We supply parts to builders of go-karts with four-stroke engines. We need a belt torque converter: a stepless belt drive between engine and jackshaft that also serves as the clutch, so that the rider works only the throttle.

1. Volume is 30,000 sets a year. The works cost should stay under 55 euros a set, belt included.
2. Engines give up to 36 N m at 3,600 rpm, and the drive must carry all of it at that speed. They idle at 1,400 ±150 rpm. The kart must not creep at idle and must start to pull by 2,100 rpm.
3. Reduction is at least 2.2:1 for starting, falling to 1.1:1 or less at speed. The drive must shift back by itself on a hill.
4. The crankshaft is 25.4 mm with a 6.35 mm keyway, a shoulder, and a bolt in its end. The keyway runs out within 20 mm of the shoulder. Seen from its output end, it turns anticlockwise.
5. The jackshaft is parallel, 15.88 mm with a 4.76 mm keyway. Shaft centres adjust from 205 to 220 mm.
6. Use the cogged belt that dealers stock: 22.2 mm wide, 11.4 mm thick, 26 degree flanks, outside lengths from 810 to 860 mm.
7. Room at the engine is 160 mm across and 110 mm out from the shoulder. Room at the jackshaft is 215 mm across and 100 mm long.
8. The set weighs no more than 6.5 kg with its belt.
9. It runs in dust and spray. It is stripped once a season, with no oiling in between, and no loose oil may reach the belt.
10. The maker is a metalware works for small-engine parts. It can pay for at most five new drawing tools. Assembly is at a bench, and no spring may need more than 200 N of push by hand.

The designer's answer:

**What the belt has to be squeezed with**

Pitch radii of 37 mm on the engine pulley (driver) and 90 mm on the jackshaft pulley (driven) give 2.43:1. At 65.5 mm on both, the drive is 1:1. The 860 mm belt has a pitch length of 842 mm and is taut at 215 mm centres: 2 × 215 + π × 127 + 53²/215 = 842.

The small radius sets the grip. With friction of 0.4 between belt and steel, the clamping force is 36,000 × cos 13° / (2 × 0.4 × 37) = 1,185 N. The jackshaft sees 36 × 2.43 = 87 N m.

The driver must therefore sense speed, staying open at 1,550 rpm and clamping with 1,185 N at 3,600. The driven pulley must sense load, so that a hill pulls the ratio back.

**Layouts weighed**

| Choice | Alternative | Why it loses |
|---|---|---|
| Two variable pulleys | Centrifugal clutch and fixed chain | Only one ratio |
| Driver opened by a return spring and by springs between the rollers | Return spring alone | Its whole force passes through ramp friction, so a driver that grips at 1,880 rpm lets go only at about 1,400, inside the idle band |
| Driven pulley closed by a cam and a light spring | Plain spring | It must press 1,185 N in low. At 10 N/mm it reaches 1,298 N in high, nearly all that the driver has |
| Fixed sheaves on opposite sides of the belt | Same side | The belt runs 12.2 mm out of line over the shift, against 0.9 mm |
| Pressed steel driven sheaves | Cast iron, 6 mm | The pair adds 1.4 kg, making 7.1 kg, and both cones need turning |

The set is drawn lying flat, with the belt slack at 192 mm centres. The drawn belt keeps that shape, so in the model's motion the closing driver sheave runs into it, where a real belt climbs. On the kart the driven pulley is turned over, with its cam toward the engine.

**Rollers that close the driver**

Three spool-shaped rollers of 133 g sit between a fixed drive plate with 45° ramps and a roller plate on the sliding sheave. As they fly out 14.7 mm, the sheave closes by 14.7 mm. The first 1.5 mm takes up the belt's clearance at idle.

With its share of clip and spring, each roller counts as 0.144 kg. At belt contact and 3,600 rpm it pushes 0.144 × 0.0398 × 377² = 815 N outward. The springs between the rollers take back 91 N. With friction of 0.1, the ramps pass on 0.76 of the rest, and the return spring takes 298 N:

- Clamp in low: 3 × 724 × 0.76 − 298 = 1,350 N.
- Grip begins when a roller pushes 298 / (3 × 0.76) + 91 = 222 N, at 3,600 × √(222/815) = 1,880 rpm.
- On slowing, friction helps the rollers to stay out, and release falls to about 1,600 rpm.

These figures depend on friction, so rollers and ramps are hard and carry a bonded MoS2 film. The rollers' sides also rub as they pass 18 N m to the sliding sheave; that loss is not counted yet and must go into the sums for heavier rollers. Oil is ruled out beside the belt. The roller flanges roll on the roller plate while the 16 mm waists slide on the ramps. The flanges' outer edges are tapered: square ends would reach radius 70.0 mm, and the cover's skirt is at 69.5.

The return spring, of 4.2 mm wire, has a rate of 19.2 N/mm. It gives 270 N at idle and 550 N in high. Its coils measure 44.6 mm and swell by up to 0.7 mm as they close. Coils of 46 mm would come to 46.7 mm in the hub's 47 mm bore, and one at the top of its tolerance could rub. The hub slides on two graphite-filled phenolic bushes, which run dry.

**A cam that answers load**

The movable driven sheave carries half the torque. Its three nylon buttons bear on cam ramps of 220 mm lead, which turn 43.5 N m into 2π × 43.5 / 0.22 = 1,240 N of clamping. The spring adds about 180 N at rest: 70 N from squeeze and 108 N from being wound 60°. The total of 1,420 N exceeds the 1,185 N needed, but friction at the buttons, not counted here, can take that margin. At friction of 0.15 the ramps pass on 0.74 to a closing sheave: 0.74 × 1,348 + 70 = 1,070 N. The cam needs a shorter lead, to be worked out from measured friction and together with the heavier rollers that must push the pulley open; the drive will then shift up later. Three spring holes adjust the winding.

The ramps are right-hand. With the cam toward the engine, the given rotation is clockwise seen from the cam, and load then closes the sheaves. The full travel is 12.3 mm and 20° of twist.

**Pieces and how they are made**

| Pieces | Material | Process and what it asks |
|---|---|---|
| Driven sheaves 2.5 mm, cover 3 mm | S235 | Draw, then pierce; one thickness, round bends |
| Roller plate, 2.5 mm | S355 | Stamp and bend |
| Drive plate, 8 mm | 42CrMo4, 46 HRC | Stamp, bend, harden, film; wide bends |
| Driver post and hub, each with its sheave | S355 | Forge, turn; mill the post's flats, broach its bore's key; weldable grade |
| Driven post | S355 | Turn; mill the key seat, broach the bore's key; weldable grade |
| Post flange 6 mm; spacer 2 mm | S355; DC01 | Stamp |
| Rollers | 16MnCr5 | Turn, case-harden, grind, film |
| Spring clips | Spring steel, 1.2 mm | Stamp, film |
| Guide bushes | Phenolic laminate | Turn |
| Cover nut | C10C | Cold head, thread |
| Cam, follower | A380 | Die cast, bore; draft and even walls |
| Buttons | PA6 | Injection mould |
| Springs | Spring steel | Coil; return spring's ends ground |

Strength decides the driver sheaves, which the belt bends once a turn. Pressed from 4 mm sheet, they would have a fillet weld on the back only, which leaves an open root. At full power in high, local bending there is estimated at 100 to 130 MPa, which could crack a weld within hours. Each is therefore turned in one piece with its post or hub, from a forging. At the root it is 7 mm thick, and the bending falls to 130 × (4/7)² = 42 MPa. From radius 40.5 mm outward it is 4 mm thick and stays under 130 MPa, where turned S355 bears about 200.

The driven sheaves need two drawing tools, because their bosses differ in depth, and the cover needs one. That makes three. The forging dies come on top.

Keys built into both bores save two loose parts.

**Bought parts**

The belt, a 32 × 38 × 32 mm sintered bronze bush, a 5 × 5 × 20 mm key, a 32 mm circlip, six rivets and three M6 screws are standard. The bronze bush holds its oil in its pores.

**Putting it together without fighting the springs**

1. Weld the roller plate to the hub's neck and, at its three feet, to the back of the hub's sheave, then bore the hub.
2. Press one bush on the post and one into the hub. Add the return spring and the sliding half.
3. Lay in the rollers, push the clips through and hook on their springs.
4. Add drive plate and cover, push them down 8 mm (8 × 19.2 = 154 N) and start the nut, which draws the spring home.
5. Weld the flange to the driven post and rivet on the fixed sheave.
6. Press the bush into the follower, glue in the buttons and screw on the movable sheave.
7. Stack spacer, sliding half, spring, key and cam. Wind the sheave past the cam's lobes, press the cam home and fit the circlip.
8. Loop on the belt.

**Check against the brief**

1. *Volume and cost:* not costed. Pressed driven sheaves, built-in keys and standard bought parts serve the price; the driver's two forgings and their turning raise it. Prices for 30,000 sets must show under 55 euros before release.
2. *Full torque at 3,600 rpm:* not met at the driven pulley, with 1,070 N, nor at the driver once its film wears. The calculated 1,350 N in low exceeds 1,185 N only while film friction stays under about 0.14; at 0.2 it falls to about 970 N. Below about 3,450 rpm the driver cannot hold the full 36 N m in low.
   *No creep at idle, pull by 2,100 rpm:* not met on a worn film. With a fresh one the sums give release at 1,600 and grip at 1,880 rpm. The margin over 1,550 is thin, and a worn film uses it up: at friction of 0.2, release falls to 3,600 × √((298 / (3 × 1.9) + 91) / 815) = 1,510 rpm. Heavier rollers under a wider cover, with stronger springs between them, must let go clear of 1,550, grip by 2,100 and clamp with 1,185 N at 3,600 even then; all are to be worked out, and add weight. An engine that idles above 1,600 must be turned down.
3. *Ratio:* the pulleys' travel gives 2.43:1 to 1:1. Whether the driver still reaches 1.1:1 at full power against a cam of shorter lead is to be worked out with the heavier rollers, then tested. *Shifting back on a hill:* likewise.
4. *Crankshaft:* met. The bore is 25.46 mm, and its 6.3 mm key starts 20 mm from the shoulder. *Its bolt:* open. A washer inside the post has a ledge only 0.5 mm wide; the pressure there is to be worked out, and the ledge widened if it would yield. The post's flats must then move further apart, as they leave only 1 mm of wall beside the washer.
5. *Jackshaft:* met, with a 15.93 mm bore and 4.7 mm key. *Centres:* met, 215 mm.
6. *Belt:* met, the 860 mm length.
7. *Room:* met at both ends of travel. The driver is 145 × 100 mm and the driven pulley 192.5 × 86.5 mm. The wider cover must stay within 160 mm.
8. *Mass:* 5.7 kg as drawn. That leaves 0.8 kg for the heavier rollers, wider cover and any thicker sheaves, to be checked once they are drawn.
9. *No oiling:* met by the dry bushes, film and oil-filled bronze. *A season of dust and spray on one film:* to be tested; the film is renewed at each strip-down. *Spray on the belt:* open. The friction of 0.4 is for a dry belt, so the kart's guard must keep water off; the builders have yet to confirm this.
10. *Tools and hand force:* met, three drawing tools and 154 N.

Two weak spots remain. The driven sheaves, only 2.5 mm thick, also bend once a turn; their stress must be worked out, and thicker sheet taken if it is too high. The bending in the driver sheaves is only estimated, and the roller plate's feet are welded to the back of the movable one. The stress at these welds must be worked out too, and the sheave thickened there if they could crack. A sheave that breaks off can hit someone, so the first samples must run at full power and then be sectioned at the root and at the feet.

The model that follows still has the light rollers, with their springs and cover, and the long-lead cam, and these hold up its release.

design.py (build123d, millimetres) builds the pieces and their assembly, and ends with product, the parts list, where each made piece names the folder of its shop programs. Its other words: bodies: what moves as one, the first standing still; joins: how the copies of a body hold; joints: a tree, each at 0 in the pose drawn; holds_by: the pair that keeps a setting, or hand, or load; stops: copies that meet at the end of a range; couples: gears, screws, belts and cables; followers: pushed along until they touch; springs: their two ends; order: each copy with the way it comes from, and how far; show: about six seconds of the product at work; stands: false if it is held, hung or bolted down; hosted: borne by the machine named in part_of; part_of: the larger machine; in_place: wound, tied or threaded where it sits; yearly: how many are made in a year; spec: the ratings, loads, sizes and flows of such a product.

FILE: design.py
"""Go-kart torque converter, 40 series: speed-sensing driver, torque-sensing driven pulley and cogged belt."""
from math import asin, cos, degrees, hypot, radians, sin, sqrt, tan

from build123d import *



# Belt and ratios
BELT_W, BELT_H, CORD = 22.2, 11.4, 2.8  # 40-series belt section; its pitch line lies CORD under the back
FLANK = 13  # half the angle of the grooves and of the seated belt
COGS, COG_DEPTH, COG_ROOT, COG_GAP = 88, 5, 2.6, 5.4
LOW_DRIVER, LOW_DRIVEN, HIGH = 37, 90, 65.5  # pitch radii of the taut belt: 2.43:1 in low, 1:1 in high
IDLE_GAP, SPARE = 1.5, 1  # beside the taut belt at idle; travel that the driven has left in high
CENTRES = 192
BOW = (166, 99)  # crown of the slack belt's runs
SLACK_R = 53  # back of the slack belt round the driver, which makes it 860 long
TAPER = tan(radians(FLANK))
PITCH_W = BELT_W - 2 * CORD * TAPER
DRIVER_TRAVEL = IDLE_GAP + 2 * (HIGH - LOW_DRIVER) * TAPER
DRIVEN_TRAVEL = 2 * (LOW_DRIVEN - HIGH) * TAPER + SPARE

# Common to both pulleys
SHEET, CHAMFER = 2.5, 0.5  # driven sheaves and roller plate; turned edges
PLAY, WELD_GAP, LOOSE = 0.25, 0.1, 0.2  # on diameter: guide bushes before pressing, welded seats, punched holes

# Driver; heights from the crankshaft's shoulder
DRIVER_TURN, NUT_TURN, KEY_TURN = -24, 11, 160
DRIVER_L, DRIVER_D = 100, 140.5
SHEAVE_H, SHEAVE_T, CONE_START = 14, 4, 28
SHEAVE_ROOT, ROOT_FILLET = 7, 1.5  # the sheaves are turned with post and hub, and thicker at the root, where the belt bends them once a turn
CRANK_BORE, CRANK_KEY, CRANK_KEY_H = 25.46, 6.3, 3  # built-in key for a 1 in crankshaft with a 1/4 in keyway, ANSI B17.1
RELIEF_D, RELIEF_L, RELIEF_EDGE = 25.6, 20, 1  # clears the keyway's run-out and the shoulder's fillet
MOUTH_D, MOUTH_L, FLATS = 26.5, 13, 28.5
THREAD_D, THREAD_PITCH, THREAD_L = 33, 1.5, 10
COLLAR_D, SEAT_D, SEAT_TOP, GUIDE_D, GUIDE_EDGE = 47, 42, 24.5, 35, 0.3  # steps of the post
COVER_D, COVER_TOP, SKIRT_END = 145, 92, 47
COVER_T = 3
COVER_FLAT, COVER_CONE, COVER_SLOPE = 44, 62, 40  # radii and slope of its cone
NUT_AF, NUT_CROWN_D, NUT_BEVEL = 44.4, 44, 2.5  # for a 1 3/4 in spanner
NUT_FLANGE_D, NUT_FLANGE_H, NUT_MOUTH_D = 54, 1.5, 36
HUB_D, HUB_NECK_D = 54, 52  # a neck at each end, as the nose and for the roller plate
HUB_BORE, HUB_LIP_D, HUB_LIP = 47, 41, 1.5  # the bore holds the guide bushes and the return spring
GUIDE_L, POST_TIGHT, HUB_TIGHT = 9, 0.08, 0.08  # one dry-running bush is pressed on the post, the other into the hub
ROLLER_D, ROLLER_L, ROLLER_BORE, ROLLER_TAPER, ROLLER_EDGE = 27, 44, 6.5, 5, 2.5  # 133 g: they grip the belt from 1880 rpm, in low with 1350 N at 3600, and let go at 1600, over an idle of 1400 +-150
WAIST_D, WAIST_L, WAIST_ROOT = 16, 15.6, 0.5  # so slim that it slides on the hard ramp, both in a bonded moly film, while the flanges roll on the track
RAMP, RAMP_KNEE, RAMP_L, RAMP_TIP = 45, 38.5, 33, 4  # the ramps carry the rollers alone; their tips stay 2 clear of the cover's skirt
RAMP_T, RAMP_W, RAMP_BEND, RAMP_ROOT, RAMP_FILLET, RAMP_WEB = 8, 15, 18, 26, 8, 31  # hardened drive plate
TRACK_W, TRACK_BEND, TRACK_ROOT, TRACK_WEB = 44.4, 2, 28, 33  # roller plate
LUG_FROM, LUG_TO, LUG_H, FOOT_R, FOOT_W = 32, 58, 7, 64, 24  # its channel sides and feet
CLIP_L, CLIP_W, CLIP_T, CLIP_SPAN, CLIP_HOLE = 72, 6, 1.2, 61, 2.4
CLIP_STOP_AT, CLIP_STOP_D = 23.8, 3  # a lug that holds the clip in its roller while the first spring is hooked on
RETURN_WIRE, RETURN_D, RETURN_COILS, RETURN_PRELOAD = 4.2, 44.6, 2.5, 14  # ground ends; swells to 45.3 in the hub's bore; 270 N at idle, 550 N in high
PULL_WIRE, PULL_D, PULL_COILS, PULL_FREE = 2, 18, 9, 32  # music wire; 20 of coils, hooked in the clips by end loops that are drawn in to 5 inside
PULL_TENSION = 24  # N wound into the closed coils: 41 N at idle, 153 N in high; this pull draws the rollers in with no loss on the ramps
RAMP_SLOPE = tan(radians(RAMP))
NOSE = PITCH_W - 2 * (HIGH - CONE_START) * TAPER  # the hub's nose stops the sheaves this far apart
MOVABLE_Z = SHEAVE_H + NOSE + DRIVER_TRAVEL
PLATE_Z = COVER_TOP - COVER_T - RAMP_T  # underside of the drive plate, and the hub's stop at idle
ROLLER_R = sqrt(HUB_NECK_D**2 - WAIST_L**2) / 2 + ROLLER_D / 2  # at idle the flanges lie on the hub
ROLLER_Z = PLATE_Z - (ROLLER_R - RAMP_KNEE) * RAMP_SLOPE - WAIST_D / 2 / cos(radians(RAMP))
ROLLER_TRAVEL = DRIVER_TRAVEL / RAMP_SLOPE
TRACK_Z = ROLLER_Z - ROLLER_D / 2
FOOT_H = TRACK_Z - MOVABLE_Z - (hypot(FOOT_R, FOOT_W / 2) - CONE_START) * TAPER - SHEAVE_T / cos(radians(FLANK))
GUIDE_OUTSIDE = HUB_BORE - PLAY
RETURN_L = PLATE_Z - HUB_LIP - SEAT_TOP - 2 * GUIDE_L
RETURN_FREE = RETURN_L + RETURN_PRELOAD
PULL_L = sqrt(3) * ROLLER_R - CLIP_SPAN / 2
BELT_Z = SHEAVE_H - (SLACK_R - CORD - CONE_START) * TAPER + PITCH_W / 2

# Driven; heights from the middle of the belt, angles from the cam key
DRIVEN_TURN = -68
DRIVEN_L, DRIVEN_D, RIM_Z, RIM_BEND = 86.5, 192.5, 16.25, 4.5
BOSS_FOOT, BOSS_FLAT, BOSS_Z = 54, 48.5, 8.5
FIXED_Z = 3.5  # the fixed sheave's boss is shallower, so that flange, weld and rivets stay inside its rim
POST_D, JOURNAL_D, JACK_MOUTH = 32, 31.9, 0.8
JACK_BORE = 15.93  # for a 5/8 in jackshaft
JACK_KEY, JACK_KEY_H, JACK_KEY_L = 4.7, 2.2, 47  # built-in key for its 3/16 in keyway, ANSI B17.1
HEAD_D, FLANGE_D, FLANGE_T = 44, 90, 6  # the belt presses the flange on the post's head, round which it is welded
RIVET_D, RIVET_R, RIVETS = 6, 32.5, 6
SPACER_D, SPACER_T = 44, 2
CAM_D, CAM_TOP, CAM_EDGE, CAM_PARTING = 89.6, 66, 2, 61
CROWN_D, CROWN_FOOT_D, CROWN_H = 62, 71, 2.8
PIN_HOLE_D, PIN_HOLE_R, TANG_HOLE_D, TANG_MOUTH_D = 4, 25, 5, 6
CAM_UNDER, CAM_SKIRT, CAM_INSIDE, CAM_HUB_D, CAM_BORE = 60, 56, 38.5, 46, 31.95
LEAD, TIP_AT, TIP_Z, LOBE_END = 220, 10, 32.5, 4  # right-hand ramps of 40 degrees: seen from its cam, the pulley runs clockwise
DECK_Z, TOWER_END, TOWER_LEAN = 19.5, 38, 12
SCREW_AT, SCREW_R, SCREW_D, SCREW_MOUTH_D = 56, 38, 6, 8
SCREW_L, SCREW_HOLE, SCREW_BOSS_D = 10, 6.6, 12  # three screws from the belt's side
WALL, DECK_T, DRAFT, FOLLOWER_HUB_D, PILOT_D = 3.5, 5, 1.5, 47, 45
TOWER_START, TOWER_TOP, TOWER_INSIDE = 0, 39.5, 37.3
BUTTON_AT, BUTTON_ARC, BUTTON_R, BUTTON_W, BUTTON_T = 18, 13, 41.2, 6, 3.5
PEG_D, PEG_L = 3, 6
BEARING_D, BEARING_L, BEARING_TIGHT = 38, 32, 0.06  # s7 bush, captive between spacer and cam
COIL_WIRE, COIL_R = 4, 28.5
COIL_TURNS, COIL_LIFT, TANG_BEND, TANG_SINK_D = 4, 2.4, 6, 8  # the bends of the tangs sit in countersinks
TANG_UP, TANG_DOWN = 2, 3.5
COIL_SQUEEZE = 20  # the free coil is this much longer: it presses with 70 N, and keeps its tangs home while it is wound
COIL_WIND, WIND_STEP = 60, 18  # preload in degrees, set by three holes; on the ramps it adds 75, 110 or 140 N
KEY_W, KEY_L, KEY_SHAFT, KEY_HUB = 5, 20, 3, 2.3  # DIN 6885 B 5 x 5 x 20 and its seats
RING_T, RING_GROOVE_D, RING_GROOVE_W = 1.5, 30.3, 1.6  # DIN 471 32 x 1.5 and its groove, with 2.6 of post beyond it
SEAT_Z, HEAD_Z = BOSS_Z + SHEET, -FIXED_Z - SHEET - FLANGE_T
POST_TOP, CAM_HUB_Z = DRIVEN_L - RIM_Z, CAM_TOP - KEY_L
FOLLOWER_END, FOLLOWER_TOP = SPACER_T - FIXED_Z, CAM_HUB_Z - DRIVEN_TRAVEL
TWIST = 360 * DRIVEN_TRAVEL / LEAD
COIL_PITCH = (CAM_UNDER - DECK_Z - 2 * COIL_LIFT) / COIL_TURNS
COIL_RISE = degrees(asin(COIL_PITCH / hypot(COIL_PITCH, radians(360) * COIL_R)))
TANG_REACH = TANG_BEND * (1 - sin(radians(COIL_RISE)))
TANG_R = hypot(COIL_R, TANG_REACH)
TANG_TURN = degrees(asin(TANG_REACH / TANG_R))
TANG_AT = 2 * TANG_TURN
SETTINGS = [TANG_AT + k * WIND_STEP for k in (-1, 0, 1)]
THIRDS = (0, 120, 240)
UP, FLIP = (Align.CENTER, Align.CENTER, Align.MIN), Rot(180, 0, 0)

# Driver sheaves: the corners (r, z) from the foot of the cone round the rim to the thick root; z from the belt's side
SHEAVE_RIM, SHEAVE_BACK = (DRIVER_D / 2 - CONE_START) * TAPER, SHEAVE_T / cos(radians(FLANK))
DRIVER_SHEAVE = [(CONE_START, 0), (DRIVER_D / 2, SHEAVE_RIM), (DRIVER_D / 2, SHEAVE_RIM + SHEAVE_BACK), (CONE_START + (SHEAVE_ROOT - SHEAVE_BACK) / TAPER, SHEAVE_ROOT)]

# Pressings: the corners (r, z) of one face, from the axis outward; their radii; the thickness
DRIVEN_CONE = [*[(r, PITCH_W / 2 + (r - LOW_DRIVEN) * TAPER) for r in (BOSS_FOOT, DRIVEN_D / 2)], (DRIVEN_D / 2, RIM_Z)]
DRIVEN_FIXED, DRIVEN_MOVABLE = (([(0, z), (BOSS_FLAT, z), *DRIVEN_CONE], [3, 7, RIM_BEND], SHEET) for z in (FIXED_Z, BOSS_Z))
LEDGE = (COVER_CONE - COVER_FLAT) * tan(radians(COVER_SLOPE))
COVER = [(0, 0), (COVER_FLAT, 0), (COVER_CONE, LEDGE), (COVER_D / 2, LEDGE), (COVER_D / 2, COVER_TOP - SKIRT_END)], [7, 3, 6.5], COVER_T


def polar(r, angle):
    return r * cos(radians(angle)), r * sin(radians(angle))


def three_arms(half, web):
    """Corners (x, y, radius) of a plate: half an arm from root to tip, mirrored and repeated, with a web between the arms."""
    arm = [(x, -y, r) for x, y, r in half] + half[::-1] + [(*polar(web, 60), 12)]
    return [(*tuple(Vector(x, y).rotate(Axis.Z, a))[:2], r) for a in THIRDS for x, y, r in arm]


def outline(corners):
    """A face through corners (x, y) or (x, y, radius)."""
    with BuildSketch() as flat:
        with BuildLine():
            FilletPolyline([c[:2] for c in corners], radius=[c[2] if len(c) > 2 else 0 for c in corners], close=True)
        make_face()
    return flat.sketch


def band(corners, radii, thickness):
    """Section of sheet that lies to the left of a rounded line."""
    with BuildSketch() as section:
        with BuildLine():
            FilletPolyline(corners, radius=radii)
            offset(amount=thickness, side=Side.LEFT)
        make_face()
    return section.sketch


def pressing(corners, radii, thickness):
    with BuildPart() as shell:
        with BuildSketch(Plane.XZ):
            add(band(corners, radii, thickness))
        revolve()
    return shell.part


def turned(*corners):
    """A body of revolution through corners (r, z) or (r, z, radius)."""
    with BuildPart() as body:
        with BuildSketch(Plane.XZ):
            add(outline(corners))
        revolve()
    return body.part


def ring(bore, d, length, edge=0):
    with BuildPart() as body:
        Cylinder(d / 2, length, align=UP)
        Hole(bore / 2)
        if edge:
            chamfer(body.edges().filter_by(GeomType.CIRCLE), edge)
    return body.part


def keyed_bore(d, width, height):
    """A bore with its built-in key on +x."""
    with BuildSketch() as bore:
        Circle(d / 2)
        with Locations((d / 2, 0)):
            Rectangle(2 * height, width, mode=Mode.SUBTRACT)
    return bore.sketch


def flatted_hole():
    with BuildSketch() as hole:
        Circle((THREAD_D + LOOSE) / 2)
        Rectangle(FLATS + LOOSE, 2 * THREAD_D, mode=Mode.INTERSECT)
    return hole.sketch


def make_driver_post():
    relief, collar, seat, mouth, thread = RELIEF_D / 2, COLLAR_D / 2, SEAT_D / 2, MOUTH_D / 2, THREAD_D / 2
    tight, guide, bush_top = (GUIDE_D + POST_TIGHT) / 2, (GUIDE_D - PLAY) / 2, SEAT_TOP + GUIDE_L
    with BuildPart() as post:
        add(turned((0, RELIEF_L), (relief, RELIEF_L), (relief, RELIEF_EDGE), (relief + RELIEF_EDGE, 0), (collar - CHAMFER, 0), (collar, CHAMFER), (collar, SHEAVE_H - SHEAVE_ROOT, ROOT_FILLET),
                   *[(r, SHEAVE_H - z) for r, z in DRIVER_SHEAVE[::-1]], (seat, SHEAVE_H, ROOT_FILLET), (seat, SEAT_TOP), (tight, SEAT_TOP), (tight, bush_top), (guide, bush_top + CHAMFER), (guide, PLATE_Z - GUIDE_EDGE), (guide - GUIDE_EDGE, PLATE_Z),
                   (thread, PLATE_Z), (thread, DRIVER_L - 1), (thread - 1, DRIVER_L), (mouth + CHAMFER, DRIVER_L), (mouth, DRIVER_L - CHAMFER), (mouth, DRIVER_L - MOUTH_L), (0, DRIVER_L - MOUTH_L)))
        with BuildSketch():
            add(keyed_bore(CRANK_BORE, CRANK_KEY, CRANK_KEY_H), rotation=KEY_TURN)
        extrude(amount=DRIVER_L, mode=Mode.SUBTRACT)
        with Locations((0, 0, PLATE_Z)), PolarLocations(FLATS / 2, 2):
            Box(THREAD_D, THREAD_D, DRIVER_L, align=(Align.MIN, Align.CENTER, Align.MIN), mode=Mode.SUBTRACT)  # flats that drive plate and cover
    return post.part


def make_driver_movable_sheave():
    bore, tight, neck = HUB_BORE / 2, (GUIDE_OUTSIDE - HUB_TIGHT) / 2, (HUB_NECK_D - WELD_GAP) / 2
    track, top = NOSE + TRACK_Z - SHEET - MOVABLE_Z, NOSE + PLATE_Z - MOVABLE_Z
    lip = top - HUB_LIP
    return turned((bore + CHAMFER, 0), (neck, 0), (neck, NOSE, ROOT_FILLET), *[(r, NOSE + z) for r, z in DRIVER_SHEAVE], (HUB_D / 2, NOSE + SHEAVE_ROOT, ROOT_FILLET), (HUB_D / 2, track), (neck, track), (neck, top - CHAMFER), (neck - CHAMFER, top),
                  (HUB_LIP_D / 2, top), (HUB_LIP_D / 2, lip), (tight, lip), (tight, lip - GUIDE_L), (bore, lip - GUIDE_L), (bore, CHAMFER))


def make_roller_plate():
    side, knee = TRACK_W / 2 + SHEET, FOOT_R - SHEET - TRACK_BEND
    with BuildPart() as plate:
        with BuildSketch():
            add(outline(three_arms([(TRACK_ROOT, FOOT_W / 2, 2), (knee, FOOT_W / 2, 0)], TRACK_WEB)))
            Circle(HUB_NECK_D / 2, mode=Mode.SUBTRACT)
        extrude(amount=SHEET)
        with BuildPart(mode=Mode.PRIVATE) as arm:
            with BuildSketch(Plane.YZ.offset(LUG_FROM)):  # the channel that guides a roller
                add(band([(-side, SHEET + LUG_H), (-side, 0), (side, 0), (side, SHEET + LUG_H)], TRACK_BEND + SHEET, SHEET))
            extrude(amount=LUG_TO - LUG_FROM)
            with BuildSketch(Plane.XZ):  # the foot that stands on the sheave
                add(band([(FOOT_R, SHEET - FOOT_H), (FOOT_R, SHEET), (LUG_TO, SHEET)], TRACK_BEND + SHEET, SHEET))
            extrude(amount=FOOT_W / 2, both=True)
            fillet(arm.edges().filter_by(Axis.Y).group_by(Axis.Z)[-1] + arm.edges().filter_by(Axis.X).group_by(Axis.Z)[0], 2)
        with PolarLocations(0, 3):
            add(arm.part)
    return plate.part


def make_drive_plate():
    root, tip = RAMP_KNEE - RAMP_BEND * tan(radians(RAMP / 2)), Vector(RAMP_KNEE, 0) + polar(RAMP_L, -RAMP)
    with BuildPart() as plate:
        with BuildSketch():
            add(outline(three_arms([(RAMP_ROOT, RAMP_W / 2, RAMP_FILLET), (root, RAMP_W / 2, 0)], RAMP_WEB)))
            add(flatted_hole(), mode=Mode.SUBTRACT)
        extrude(amount=RAMP_T)
        with BuildPart(mode=Mode.PRIVATE) as ramp:
            with BuildSketch(Plane.XZ):
                add(band([(RAMP_ROOT, 0), (RAMP_KNEE, 0), tip], RAMP_BEND, RAMP_T))
            extrude(amount=RAMP_W / 2, both=True)
            fillet(ramp.edges().filter_by(Plane.XZ).group_by(Axis.X)[-1], RAMP_TIP)
        with PolarLocations(0, 3):
            add(ramp.part)
    return plate.part


def make_roller():
    bore, flange, waist, end, step = ROLLER_BORE / 2, ROLLER_D / 2, WAIST_D / 2, ROLLER_L / 2, WAIST_L / 2
    half = [(waist, step, WAIST_ROOT), (flange, step, 0), (flange, end - ROLLER_TAPER, 0), (flange - ROLLER_EDGE, end, 0), (bore, end, 0)]
    return turned(*[(r, -z, root) for r, z, root in half[::-1]], *half)


def clip_outline():
    with BuildSketch() as link:
        SlotOverall(CLIP_L, CLIP_W)
        with Locations((CLIP_STOP_AT, -CLIP_W / 2)):
            Circle(CLIP_STOP_D / 2)
    return link.sketch


def make_spring_clip():
    with BuildPart() as clip:
        with BuildSketch():
            add(clip_outline())
            with GridLocations(CLIP_SPAN, 0, 2, 1):
                Circle(CLIP_HOLE / 2, mode=Mode.SUBTRACT)
        extrude(amount=CLIP_T)
    return clip.part


def make_extension_spring():
    return ring(PULL_D - 2 * PULL_WIRE, PULL_D, PULL_L)


def make_return_spring():
    return ring(RETURN_D - 2 * RETURN_WIRE, RETURN_D, RETURN_L)


def make_guide_bush():
    return ring(GUIDE_D, GUIDE_OUTSIDE, GUIDE_L)


def make_cover():
    with BuildPart() as cover:
        add(pressing(*COVER))
        extrude(flatted_hole(), COVER_T, mode=Mode.SUBTRACT)
    return cover.part


def make_cover_nut():
    bore, flange, high = THREAD_D / 2, NUT_FLANGE_D / 2, DRIVER_L - COVER_TOP
    with BuildPart() as nut:
        with BuildSketch():
            RegularPolygon(NUT_AF / 2, 6, major_radius=False)
        extrude(amount=high)
        Cylinder(flange, NUT_FLANGE_H, align=UP)
        add(turned((bore, CHAMFER / 2), (bore + CHAMFER / 2, 0), (flange, 0), (flange, high - NUT_BEVEL), (NUT_CROWN_D / 2, high), (NUT_MOUTH_D / 2, high), (bore, high - CHAMFER)), mode=Mode.INTERSECT)
    return nut.part


def make_driven_post():
    post, head, groove, bore = JOURNAL_D / 2, HEAD_D / 2, RING_GROOVE_D / 2, JACK_BORE / 2
    mouth = bore + JACK_MOUTH
    with BuildPart() as part:
        add(turned((0, mouth - RIM_Z), (mouth, -RIM_Z), (head, -RIM_Z), (head, HEAD_Z), (post, HEAD_Z), (post, CAM_TOP), (groove, CAM_TOP),
                   (groove, CAM_TOP + RING_GROOVE_W), (post, CAM_TOP + RING_GROOVE_W), (post, POST_TOP - CHAMFER), (post - CHAMFER, POST_TOP),
                   (mouth, POST_TOP), (bore, POST_TOP - JACK_MOUTH), (bore, JACK_KEY_L - RIM_Z), (0, JACK_KEY_L - RIM_Z)))
        extrude(keyed_bore(JACK_BORE, JACK_KEY, JACK_KEY_H), POST_TOP, both=True, mode=Mode.SUBTRACT)
        with BuildSketch(Plane.YZ.offset(POST_D / 2 - KEY_SHAFT)):  # key seat, open at the top
            with Locations((0, CAM_TOP)):
                SlotCenterToCenter(2 * KEY_L, KEY_W, rotation=90)
        extrude(amount=KEY_W, mode=Mode.SUBTRACT)
    return part.part

def make_post_flange():
    with BuildPart() as flange:
        add(ring(JOURNAL_D + WELD_GAP, FLANGE_D, FLANGE_T))
        with PolarLocations(RIVET_R, RIVETS):
            Hole((RIVET_D + LOOSE) / 2)
    return flange.part


def make_driven_fixed_sheave():
    with BuildPart() as sheave:
        add(pressing(*DRIVEN_FIXED))
        Hole((POST_D + LOOSE) / 2)
        with PolarLocations(RIVET_R, RIVETS):
            Hole((RIVET_D + LOOSE) / 2)
    return sheave.part


def make_driven_movable_sheave():
    with BuildPart() as sheave:
        add(pressing(*DRIVEN_MOVABLE))
        Hole((PILOT_D + LOOSE) / 2)
        with PolarLocations(SCREW_R, 3, SCREW_AT):
            Hole(SCREW_HOLE / 2)
    return sheave.part


def make_spacer():
    return ring(POST_D + LOOSE, SPACER_D, SPACER_T)


def ramp_z(angle):
    return TIP_Z + (angle - TIP_AT) * LEAD / 360


def helical(r0, r1, start, end, low, high):
    """A strip along the cam's ramp from angle start to end, between low and high above it."""
    with BuildPart() as strip:
        with BuildLine() as path:
            Helix(LEAD, ramp_z(end) - ramp_z(start), r0, center=(0, 0, ramp_z(start)))
        with BuildSketch(Plane.XZ):
            with Locations((r0, ramp_z(start) + low)):
                Rectangle(r1 - r0, high - low, align=Align.MIN)
        sweep(path=path.line, is_frenet=True)
    return strip.part.rotate(Axis.Z, start)

def tooth(inside, start, end, root, tip):
    """A piece of the cam's ring between two angles, drafted from its root to its tip."""
    lean = abs(tip - root) * tan(radians(DRAFT))
    with BuildPart() as part:
        with BuildSketch(Plane.XY.offset(root)):
            Polygon((0, 0), polar(CAM_D, start), polar(CAM_D, end), align=None)
        extrude(amount=tip - root, taper=2 * DRAFT)
        add(turned((inside, root), (CAM_D / 2, root), (CAM_D / 2 - lean, tip), (inside + lean, tip)), mode=Mode.INTERSECT)
    return part.part


def cam_casting():
    rim, hub, ledge = CAM_D / 2, CAM_HUB_D / 2, CAM_TOP - CROWN_H
    with BuildPart() as cam:
        add(turned((0, CAM_HUB_Z), (hub - 0.7, CAM_HUB_Z), (hub, CAM_UNDER, 1.5), (CAM_INSIDE - 0.4, CAM_UNDER, 1.5), (CAM_INSIDE, CAM_SKIRT), (rim, CAM_SKIRT),
                   (rim + 0.2, CAM_PARTING), (rim + 0.1, ledge, CAM_EDGE), (CROWN_FOOT_D / 2, ledge, 2), (CROWN_D / 2, CAM_TOP, 1), (0, CAM_TOP)))
        end = TIP_AT + (CAM_SKIRT - TIP_Z) * 360 / LEAD + 3
        lobe = tooth(CAM_INSIDE, LOBE_END, end, CAM_SKIRT, TIP_Z) - helical(CAM_INSIDE - 2, rim + 2, TIP_AT - 2, end + 2, -TIP_Z, 0)
        with PolarLocations(0, 3):
            add(lobe)
    return cam.part


def make_cam():
    with BuildPart() as cam:
        add(cam_casting())
        Hole(CAM_BORE / 2)
        Box(POST_D / 2 + KEY_HUB, KEY_W, 2 * CAM_TOP, align=(Align.MIN, Align.CENTER, Align.CENTER), mode=Mode.SUBTRACT)
        with Locations((0, 0, CAM_TOP)):
            with PolarLocations(PIN_HOLE_R, 2, 90):
                Hole(PIN_HOLE_D / 2)  # for a pin spanner that holds the cam while the spring is wound
            with Locations((TANG_R, 0)):
                CounterSinkHole(TANG_HOLE_D / 2, TANG_MOUTH_D / 2, counter_sink_angle=90)
        with Locations(Pos(TANG_R, 0, CAM_UNDER) * FLIP):
            CounterSinkHole(TANG_HOLE_D / 2, TANG_SINK_D / 2, DECK_T, 90)
    return cam.part


def button_peg(gap):
    """The peg of a button, or with a gap for glue its cored hole."""
    with BuildPart() as peg:
        with Locations((*polar(BUTTON_R, BUTTON_AT), ramp_z(BUTTON_AT) - BUTTON_T / 2)):
            Cone(PEG_D / 2 - 0.2 + gap, PEG_D / 2 + gap, PEG_L + 6 * gap, align=(Align.CENTER, Align.CENTER, Align.MAX))
    return peg.part


def follower_casting():
    rim, hub, under = CAM_D / 2, FOLLOWER_HUB_D / 2, DECK_Z - DECK_T
    with BuildPart() as follower:
        add(turned((0, FOLLOWER_END), (PILOT_D / 2, FOLLOWER_END), (PILOT_D / 2, SEAT_Z), (hub, SEAT_Z), (hub + 0.4, under, 1.5), (rim - WALL - 0.4, under, 1.5),
                   (rim - WALL, SEAT_Z), (rim + 0.3, SEAT_Z), (rim, DECK_Z), (hub, DECK_Z, 1.5), (hub - 0.6, FOLLOWER_TOP), (0, FOLLOWER_TOP)))
        boss = SCREW_BOSS_D / 2
        with PolarLocations(SCREW_R, 3, SCREW_AT):
            add(turned((0, SEAT_Z), (boss - 0.4, SEAT_Z), (boss, under, 0.7), (boss + 0.7, under), (0, DECK_Z - 1)))
        tower = tooth(TOWER_INSIDE, TOWER_START, TOWER_END, DECK_Z, TOWER_TOP) - helical(TOWER_INSIDE - 2, rim + 2, TOWER_START - 2, TOWER_END, -BUTTON_T, TIP_Z) - button_peg(0.05)
        back = Plane(Pos(0, 0, DECK_Z) * Rot(0, 0, TOWER_END) * Rot(90 + TOWER_LEAN, 0, 0))
        with PolarLocations(0, 3):
            add(tower.split(back))
        fillet(follower.edges().filter_by(GeomType.CIRCLE).filter_by(lambda e: abs(e.radius - TOWER_INSIDE) < 0.01), 1.5)
    return follower.part


def make_follower():
    with BuildPart() as follower:
        add(follower_casting())
        Hole(BEARING_D / 2)
        with Locations((0, 0, DECK_Z)), PolarLocations(SCREW_R, 3, SCREW_AT):
            CounterSinkHole(SCREW_D / 2, SCREW_MOUTH_D / 2, counter_sink_angle=90)  # tapped M6
        with Locations([(*polar(TANG_R, a), DECK_Z) for a in SETTINGS]):
            CounterSinkHole(TANG_HOLE_D / 2, TANG_SINK_D / 2, counter_sink_angle=90)
    return follower.part


def make_cam_button():
    with BuildPart() as button:
        add(helical(BUTTON_R - BUTTON_W / 2, BUTTON_R + BUTTON_W / 2, BUTTON_AT - BUTTON_ARC / 2, BUTTON_AT + BUTTON_ARC / 2, -BUTTON_T, 0))
        add(button_peg(0))
    return button.part.transformed(rotate=(0, 0, -BUTTON_AT))


def make_cam_spring():
    """Left-hand coil, squeezed and wound tighter by preload and shift, with an upright tang at each end; as fitted, with z = 0 on the follower's deck."""
    with BuildPart() as spring:
        with BuildLine() as wire:
            coil = Helix(COIL_PITCH, COIL_TURNS * COIL_PITCH, COIL_R, center=(0, 0, COIL_LIFT), lefthand=True)
            for end, way, tang in ((0, -1, TANG_DOWN), (1, 1, TANG_UP)):
                knee = TangentArc(coil @ end, coil @ end + way * Vector(0, -TANG_REACH, TANG_BEND * cos(radians(COIL_RISE))), tangent=way * (coil % end))
                Line(knee @ 1, knee @ 1 + (0, 0, way * tang))
        path = wire.wire()
        with BuildSketch(Plane(path @ 0, z_dir=path % 0)):
            Circle(COIL_WIRE / 2)
        sweep(path=path)
    return spring.part


def make_bearing():
    return ring(POST_D, BEARING_D + BEARING_TIGHT, BEARING_L, 0.6)


def make_cam_key():
    with BuildPart() as key:
        Box(KEY_L, KEY_W, KEY_W, align=UP)
        chamfer(key.edges(), 0.3)
    return key.part


def make_circlip():
    inner, back, lug, wide, gap, eye = RING_GROOVE_D / 2, 3.6, 5.2, 5.5, 4.7, 2.5
    across = (gap + wide) / 2
    with BuildPart() as clip:
        with BuildSketch() as flat:
            with Locations((0, 0.2 * back)):
                Circle(inner + 0.8 * back)
            Polygon((-0.8 * inner, -0.6 * inner), (-gap / 2 - wide, -inner - lug), (gap / 2 + wide, -inner - lug), (0.8 * inner, -0.6 * inner), align=None)
            Circle(inner + lug, mode=Mode.INTERSECT)
            Circle(inner, mode=Mode.SUBTRACT)
            Rectangle(gap, inner + 2 * lug, align=(Align.CENTER, Align.MAX), mode=Mode.SUBTRACT)
            fillet(flat.vertices(), 0.5)
            with Locations([(x, -sqrt((inner + lug - eye) ** 2 - across**2)) for x in (-across, across)]):
                Circle(eye / 2, mode=Mode.SUBTRACT)
        extrude(amount=RING_T)
    return clip.part


def make_rivet():
    head, high, grip = 5.25, 3.6, SHEET + FLANGE_T
    with BuildPart() as rivet:
        with BuildSketch(Plane.XZ):
            with BuildLine():
                Polyline((head, 0), (RIVET_D / 2, 0), (RIVET_D / 2, -grip), (head, -grip))
                TangentArc((0, high), (head, 0), tangent=(1, 0))
                TangentArc((0, -grip - high), (head, -grip), tangent=(1, 0))
                Line((0, high), (0, -grip - high))
            make_face()
        revolve()
    return rivet.part


def make_screw():
    with BuildPart() as screw:
        add(turned((0, -SCREW_L), (2.4, -SCREW_L), (SCREW_D / 2, 0.6 - SCREW_L), (SCREW_D / 2, 0), (5.25, 0), (5.25, 3.3), (0, 3.3)))
        fillet(screw.edges().sort_by(Axis.Z)[-1], 2.8)
        with BuildSketch(Plane.XY.offset(3.3)):
            RegularPolygon(2, 6, major_radius=False)
        extrude(amount=-2.1, mode=Mode.SUBTRACT)
    return screw.part


def belt_touch(x, r):
    """Where the arc that leaves the belt's crown level meets the pulley of radius r at x."""
    bend = ((BOW[0] - x) ** 2 + BOW[1] ** 2 - r**2) / (2 * (BOW[1] - r))
    return Vector(x, 0) + Vector(x - BOW[0], bend - BOW[1]).normalized() * r


def make_belt():
    wrap = LOW_DRIVEN + CORD
    left, right, narrow = belt_touch(0, SLACK_R), belt_touch(CENTRES, wrap), BELT_W / 2 - BELT_H * TAPER
    with BuildPart() as belt:
        with BuildLine() as back:
            TangentArc((-SLACK_R, 0), left, tangent=(0, 1))
            TangentArc(BOW, left, tangent=(-1, 0))
            TangentArc(BOW, right, tangent=(1, 0))
            TangentArc((CENTRES + wrap, 0), right, tangent=(0, 1))
            mirror(about=Plane.XZ)
        path = Face(back.wire()).outer_wire()
        with BuildSketch(Plane.XZ):
            Polygon((-SLACK_R, -BELT_W / 2), (BELT_H - SLACK_R, -narrow), (BELT_H - SLACK_R, narrow), (-SLACK_R, BELT_W / 2), align=None)
        sweep(path=path)
        with BuildPart(mode=Mode.PRIVATE) as notch:
            half = [(COG_ROOT / 2, BELT_H - COG_DEPTH, 1.2), (COG_GAP / 2, BELT_H - 0.5, 1.5), (COG_GAP / 2 + 1.2, BELT_H + 0.2, 0), (COG_GAP / 2, BELT_H + 1, 0)]
            extrude(outline(half + [(-x, y, r) for x, y, r in half[::-1]]), BELT_W, both=True)
        with Locations([Plane(path @ (k / COGS), -(path % (k / COGS)), (0, 0, 1)).location for k in range(COGS)]):
            add(notch.part, mode=Mode.SUBTRACT)
    return belt.part


DRIVER = Rot(0, 0, DRIVER_TURN)
DRIVEN = Pos(CENTRES, 0, BELT_Z) * Rot(0, 0, DRIVEN_TURN)
ARMS = [DRIVER * Rot(0, 0, a) for a in THIRDS]


def spot(place, *point):
    return list((place * Pos(*point)).position)


def way(place, *direction):
    return list(Vector(spot(place, *direction)) - place.position)


if __name__ == "__main__":
    bush, roller, clip, pull, rivet, screw, button = make_guide_bush(), make_roller(), make_spring_clip(), make_extension_spring(), make_rivet(), make_screw(), make_cam_button()
    assembly = Compound(children=[
        Pos(0, 0, BELT_Z) * make_belt(),  # Belt-1
        DRIVER * make_driver_post(),  # Driver post-1
        DRIVER * Pos(0, 0, MOVABLE_Z - NOSE) * make_driver_movable_sheave(),  # Driver movable sheave-1
        DRIVER * Pos(0, 0, TRACK_Z - SHEET) * make_roller_plate(),  # Roller plate-1
        *[DRIVER * Pos(0, 0, z) * bush for z in (SEAT_TOP, SEAT_TOP + GUIDE_L + RETURN_L)],  # Guide bush
        DRIVER * Pos(0, 0, SEAT_TOP + GUIDE_L) * make_return_spring(),  # Return spring-1
        *[arm * Pos(ROLLER_R, 0, ROLLER_Z) * Rot(90, 0, 0) * roller for arm in ARMS],  # Roller
        *[arm * Pos(ROLLER_R, 0, ROLLER_Z - CLIP_T / 2) * Rot(0, 0, 90) * clip for arm in ARMS],  # Spring clip
        *[arm * Pos(ROLLER_R, CLIP_SPAN / 2, ROLLER_Z) * Rot(0, 0, 150) * Rot(0, 90, 0) * pull for arm in ARMS],  # Extension spring
        DRIVER * Pos(0, 0, PLATE_Z) * make_drive_plate(),  # Drive plate-1
        DRIVER * Pos(0, 0, COVER_TOP) * FLIP * make_cover(),  # Cover-1
        Pos(0, 0, COVER_TOP) * Rot(0, 0, NUT_TURN) * make_cover_nut(),  # Cover nut-1
        DRIVEN * make_driven_post(),  # Driven post-1
        DRIVEN * Pos(0, 0, HEAD_Z) * make_post_flange(),  # Post flange-1
        DRIVEN * FLIP * make_driven_fixed_sheave(),  # Driven fixed sheave-1
        *[DRIVEN * Pos(0, 0, -FIXED_Z) * place * rivet for place in PolarLocations(RIVET_R, RIVETS)],  # Rivet
        DRIVEN * Pos(0, 0, -FIXED_Z) * make_spacer(),  # Spacer-1
        DRIVEN * make_driven_movable_sheave(),  # Driven movable sheave-1
        DRIVEN * make_follower(),  # Cam follower-1
        DRIVEN * Pos(0, 0, (FOLLOWER_END + FOLLOWER_TOP - BEARING_L) / 2) * make_bearing(),  # Bearing-1
        *[DRIVEN * Pos(0, 0, BOSS_Z) * place * FLIP * screw for place in PolarLocations(SCREW_R, 3, SCREW_AT)],  # Screw
        *[DRIVEN * Rot(0, 0, BUTTON_AT + a) * button for a in THIRDS],  # Cam button
        DRIVEN * Pos(0, 0, DECK_Z) * Rot(0, 0, TANG_TURN) * make_cam_spring(),  # Cam spring-1
        DRIVEN * Pos(POST_D / 2 - KEY_SHAFT, 0, CAM_TOP - KEY_L / 2) * Rot(0, 90, 0) * make_cam_key(),  # Cam key-1
        DRIVEN * make_cam(),  # Cam-1
        DRIVEN * Pos(0, 0, CAM_TOP) * Rot(0, 0, -90) * make_circlip(),  # Circlip-1
    ])


def made(name, material, finish, **more):
    return {name: {"folder": name.lower().replace(" ", "_"), "material": material, "finish": finish, **more}}


def copies(name, count):
    return [f"{name}-{k + 1}" for k in range(count)]


Z, DOWN, JACKSHAFT = [0, 0, 1], [0, 0, -1], [CENTRES, 0, BELT_Z]
RAMP_RUN = ROLLER_TRAVEL / cos(radians(RAMP))
product = {
    "name": "Go-kart torque converter, 40 series",
    "yearly": 30000,
    "part_of": "go-kart",  # shafts, crankshaft bolt, jackshaft collars and guard are the kart's
    "stands": False,
    "pieces": {
        **made("Driver post", "structural steel S355", "zinc steel", threads=[{"male": True, "d": THREAD_D, "pitch": THREAD_PITCH, "from": [0, 0, DRIVER_L], "to": [0, 0, DRIVER_L - THREAD_L]}]),
        **made("Driver movable sheave", "structural steel S355", "zinc steel"),  # in one piece with its hub
        **made("Roller plate", "structural steel S355", "zinc steel"),  # the cold-forming grade S355MC
        **made("Guide bush", "phenolic laminate", "dark grey plastic"),  # graphite-filled bearing grade: it runs dry beside the belt
        **made("Return spring", "spring steel", "blackened steel"),
        **made("Roller", "case-hardening steel 16MnCr5", "blackened steel"),
        **made("Spring clip", "spring steel", "blackened steel"),
        **made("Extension spring", "spring steel", "yellow paint"),
        **made("Drive plate", "alloy steel 42CrMo4", "blackened steel"),
        **made("Cover", "mild steel S235", "bright zinc steel"),
        **made("Cover nut", "cold-heading steel C10C", "bright zinc steel", threads=[{"male": False, "d": THREAD_D, "pitch": THREAD_PITCH, "from": [0, 0, 0], "to": [0, 0, DRIVER_L - COVER_TOP]}]),
        **made("Driven post", "structural steel S355", "zinc steel"),
        **made("Post flange", "structural steel S355", "zinc steel"),
        **made("Driven fixed sheave", "mild steel S235", "zinc steel"),
        **made("Spacer", "steel DC01", "zinc steel"),
        **made("Driven movable sheave", "mild steel S235", "zinc steel"),
        **made("Cam follower", "aluminium A380", "aluminium"),
        **made("Cam button", "PA6", "black plastic"),
        **made("Cam spring", "spring steel", "#a0342a paint"),
        **made("Cam", "aluminium A380", "aluminium"),
        "Belt": {"bought": "cogged variable-speed V-belt, 40 series, 22.2 x 11.4, outside length 860", "material": "rubber", "finish": "black rubber", "grams": 190},
        "Bearing": {"bought": "sintered bronze bush 32 x 38 x 32", "material": "sintered bronze SINT-A50, oil-soaked", "finish": "bronze", "grams": 70},
        "Cam key": {"bought": "square-ended parallel key DIN6885 B 5 x 5 x 20, steel C45", "material": "steel C45", "finish": "blackened steel", "grams": 3.9},
        "Circlip": {"bought": "shaft circlip DIN 471 32 x 1.5, groove 30.3 x 1.6", "material": "spring steel", "finish": "blackened spring steel", "grams": 3.5},
        "Rivet": {"bought": "RIVET 6x8.5"},
        "Screw": {"bought": "ISO7380 M6x10", "finish": "blackened steel"},
    },
    "bodies": {
        "belt": ["Belt-1"],
        "driver": ["Driver post-1", "Guide bush-1", "Return spring-1", "Drive plate-1", "Cover-1", "Cover nut-1"],
        "driver sheave": ["Driver movable sheave-1", "Roller plate-1", "Guide bush-2"],
        **{f"roller {k}": [f"Roller-{k}", f"Spring clip-{k}", f"Extension spring-{k}"] for k in (1, 2, 3)},  # each spring hangs between two clips
        "driven": ["Driven post-1", "Post flange-1", "Driven fixed sheave-1", *copies("Rivet", RIVETS), "Spacer-1", "Cam spring-1", "Cam key-1", "Cam-1", "Circlip-1"],
        "driven sheave": ["Driven movable sheave-1", "Cam follower-1", "Bearing-1", *copies("Screw", 3), *copies("Cam button", 3)],
    },
    "joins": [
        ["Roller plate-1", "Driver movable sheave-1", "weld"],  # MIG fillets round the neck and at its three feet
        ["Post flange-1", "Driven post-1", "weld"],  # a 4 mm fillet round the head
        ["Guide bush-1", "Driver post-1", "press"],  # down to the shoulder, where the return spring keeps it
        ["Guide bush-2", "Driver movable sheave-1", "press"],
        ["Bearing-1", "Cam follower-1", "press"],
        ["Circlip-1", "Driven post-1", "snap"],
        ["Cover nut-1", "Driver post-1", "glue"],  # medium thread locker, as on the screws
        *[[name, "Cam follower-1", "glue"] for name in copies("Screw", 3)],
        *[[name, "Cam follower-1", "glue"] for name in copies("Cam button", 3)],
    ],
    "joints": [
        {"name": "engine", "type": "hinge", "on": "belt", "moves": "driver", "at": [0, 0, 0], "axis": Z, "hosted": True},
        {"name": "jackshaft", "type": "hinge", "on": "belt", "moves": "driven", "at": JACKSHAFT, "axis": Z, "hosted": True},
        {"name": "close", "type": "slide", "on": "driver", "moves": "driver sheave", "at": [0, 0, MOVABLE_Z], "axis": DOWN, "range": [0, DRIVER_TRAVEL]},
        # The rollers turn as they go, and centrifugal force against the springs places them
        *[{"name": f"fly {k}", "type": "slide", "on": "driver", "moves": f"roller {k}", "at": spot(arm, ROLLER_R, 0, ROLLER_Z), "axis": way(arm * Rot(0, RAMP, 0), 1, 0, 0),
           "range": [0, RAMP_RUN], "holds_by": "load"} for k, arm in enumerate(ARMS, 1)],
        {"name": "open", "type": "screw", "on": "driven", "moves": "driven sheave", "at": JACKSHAFT, "axis": Z, "pitch": LEAD, "range": [0, TWIST], "holds_by": "load"},
    ],
    "followers": [{"joint": "close", "between": ["Roller plate-1", *copies("Roller", 3)], "toward": -1}],
    "couples": [{"follows": "jackshaft", "drive": "engine", "between": ["Driven fixed sheave-1", "Driver post-1"], "belt": "Belt-1"}],
    "stops": [
        {"joint": "close", "at": 0, "between": ["Driver movable sheave-1", "Drive plate-1"]},
        {"joint": "close", "at": DRIVER_TRAVEL, "between": ["Driver movable sheave-1", "Driver post-1"]},
        {"joint": "open", "at": 0, "between": ["Cam follower-1", "Spacer-1"]},
        {"joint": "open", "at": TWIST, "between": ["Cam follower-1", "Cam-1"]},
    ],
    "springs": [
        {"copy": "Return spring-1", "from": ["driver", [0, 0, SEAT_TOP + GUIDE_L]], "to": ["driver sheave", [0, 0, SEAT_TOP + GUIDE_L + RETURN_L]]},
        *[{"copy": f"Extension spring-{k + 1}", "from": [f"roller {k + 1}", spot(ARMS[k], ROLLER_R, CLIP_SPAN / 2, ROLLER_Z)],
           "to": [f"roller {(k + 1) % 3 + 1}", spot(ARMS[(k + 1) % 3], ROLLER_R, -CLIP_SPAN / 2, ROLLER_Z)]} for k in range(3)],
        {"copy": "Cam spring-1", "from": ["driven", spot(DRIVEN, TANG_R, 0, CAM_UNDER - COIL_LIFT + TANG_BEND + TANG_UP)], "to": ["driven sheave", spot(DRIVEN, *polar(TANG_R, TANG_AT), DECK_Z + COIL_LIFT - TANG_BEND - TANG_DOWN)]},
    ],

    "order": [
        {"group": "driver", "steps": [
            {"put": ["Driver post-1"]},
            {"put": ["Guide bush-1"], "from": Z, "travel": 80},
            {"put": ["Return spring-1"], "from": Z, "travel": 80},
            {"group": "sliding half", "steps": [
                {"put": ["Driver movable sheave-1"]},
                {"put": ["Roller plate-1"], "from": Z, "travel": 50},
                {"put": ["Guide bush-2"], "from": DOWN, "travel": 70}]},
            {"put": ["@sliding half"], "from": Z, "travel": 80},  # it rests on the return spring; the cover is pushed down 8 to start the nut, which draws it home
            {"put": copies("Roller", 3), "from": Z, "travel": 50},
            *[{"put": [f"Spring clip-{k}"], "from": way(arm, 0, 1, 0), "travel": 90} for k, arm in enumerate(ARMS, 1)],
            {"put": copies("Extension spring", 3), "from": Z, "travel": 40},
            {"put": ["Drive plate-1"], "from": Z, "travel": 40},
            {"put": ["Cover-1"], "from": Z, "travel": 60},
            {"put": ["Cover nut-1"], "from": Z, "travel": 20}]},
        {"group": "driven", "steps": [
            {"put": ["Driven post-1"]},
            {"put": ["Post flange-1"], "from": Z, "travel": 100},
            {"put": ["Driven fixed sheave-1"], "from": Z, "travel": 100},
            {"put": copies("Rivet", RIVETS), "from": Z, "travel": 20},
            {"put": ["Spacer-1"], "from": Z, "travel": 90},
            {"group": "twisting half", "steps": [
                {"put": ["Cam follower-1"]},
                {"put": ["Bearing-1"], "from": DOWN, "travel": 50},
                {"put": copies("Cam button", 3), "from": Z, "travel": 20},
                {"put": ["Driven movable sheave-1"], "from": DOWN, "travel": 30},
                {"put": copies("Screw", 3), "from": DOWN, "travel": 20}]},
            {"put": ["@twisting half"], "from": Z, "travel": 90},
            {"put": ["Cam spring-1"], "from": Z, "travel": 70},
            {"put": ["Cam key-1"], "from": Z, "travel": 20},
            {"put": ["Cam-1"], "from": Z, "travel": 50},  # pressed down on the spring, it waits 10 high on its key while the sheave is wound past the lobes
            {"put": ["Circlip-1"], "from": Z, "travel": 10}]},
        {"put": ["@driver"]},
        {"put": ["@driven"], "from": [1, 0, 0], "travel": 50},
        {"put": ["Belt-1"], "in_place": "wound"},  # the endless belt is looped over both rims
    ],
    "spec": {
        "size": [None, None, DRIVER_L], "grams": 5700,
        "work": [{"drive": "fly 1", "by": "motor", "out": "close", "travel": 13, "newtons": 1200, "rated": 1670}],
        "loads": [{"joint": "engine", "newton_metres": 36}, {"joint": "jackshaft", "newton_metres": 87}],  # 18 hp at 3600 rpm, in low ratio
    },
    "show": [
        {"move": {"engine": -360}, "seconds": 1.5, "steady": True},
        {"move": {"engine": -1080, **{f"fly {k}": RAMP_RUN for k in (1, 2, 3)}, "open": TWIST}, "seconds": 2.5, "steady": True},
        {"move": {"engine": -1620, **{f"fly {k}": 0 for k in (1, 2, 3)}, "open": 0}, "seconds": 2, "steady": True},
    ],
}
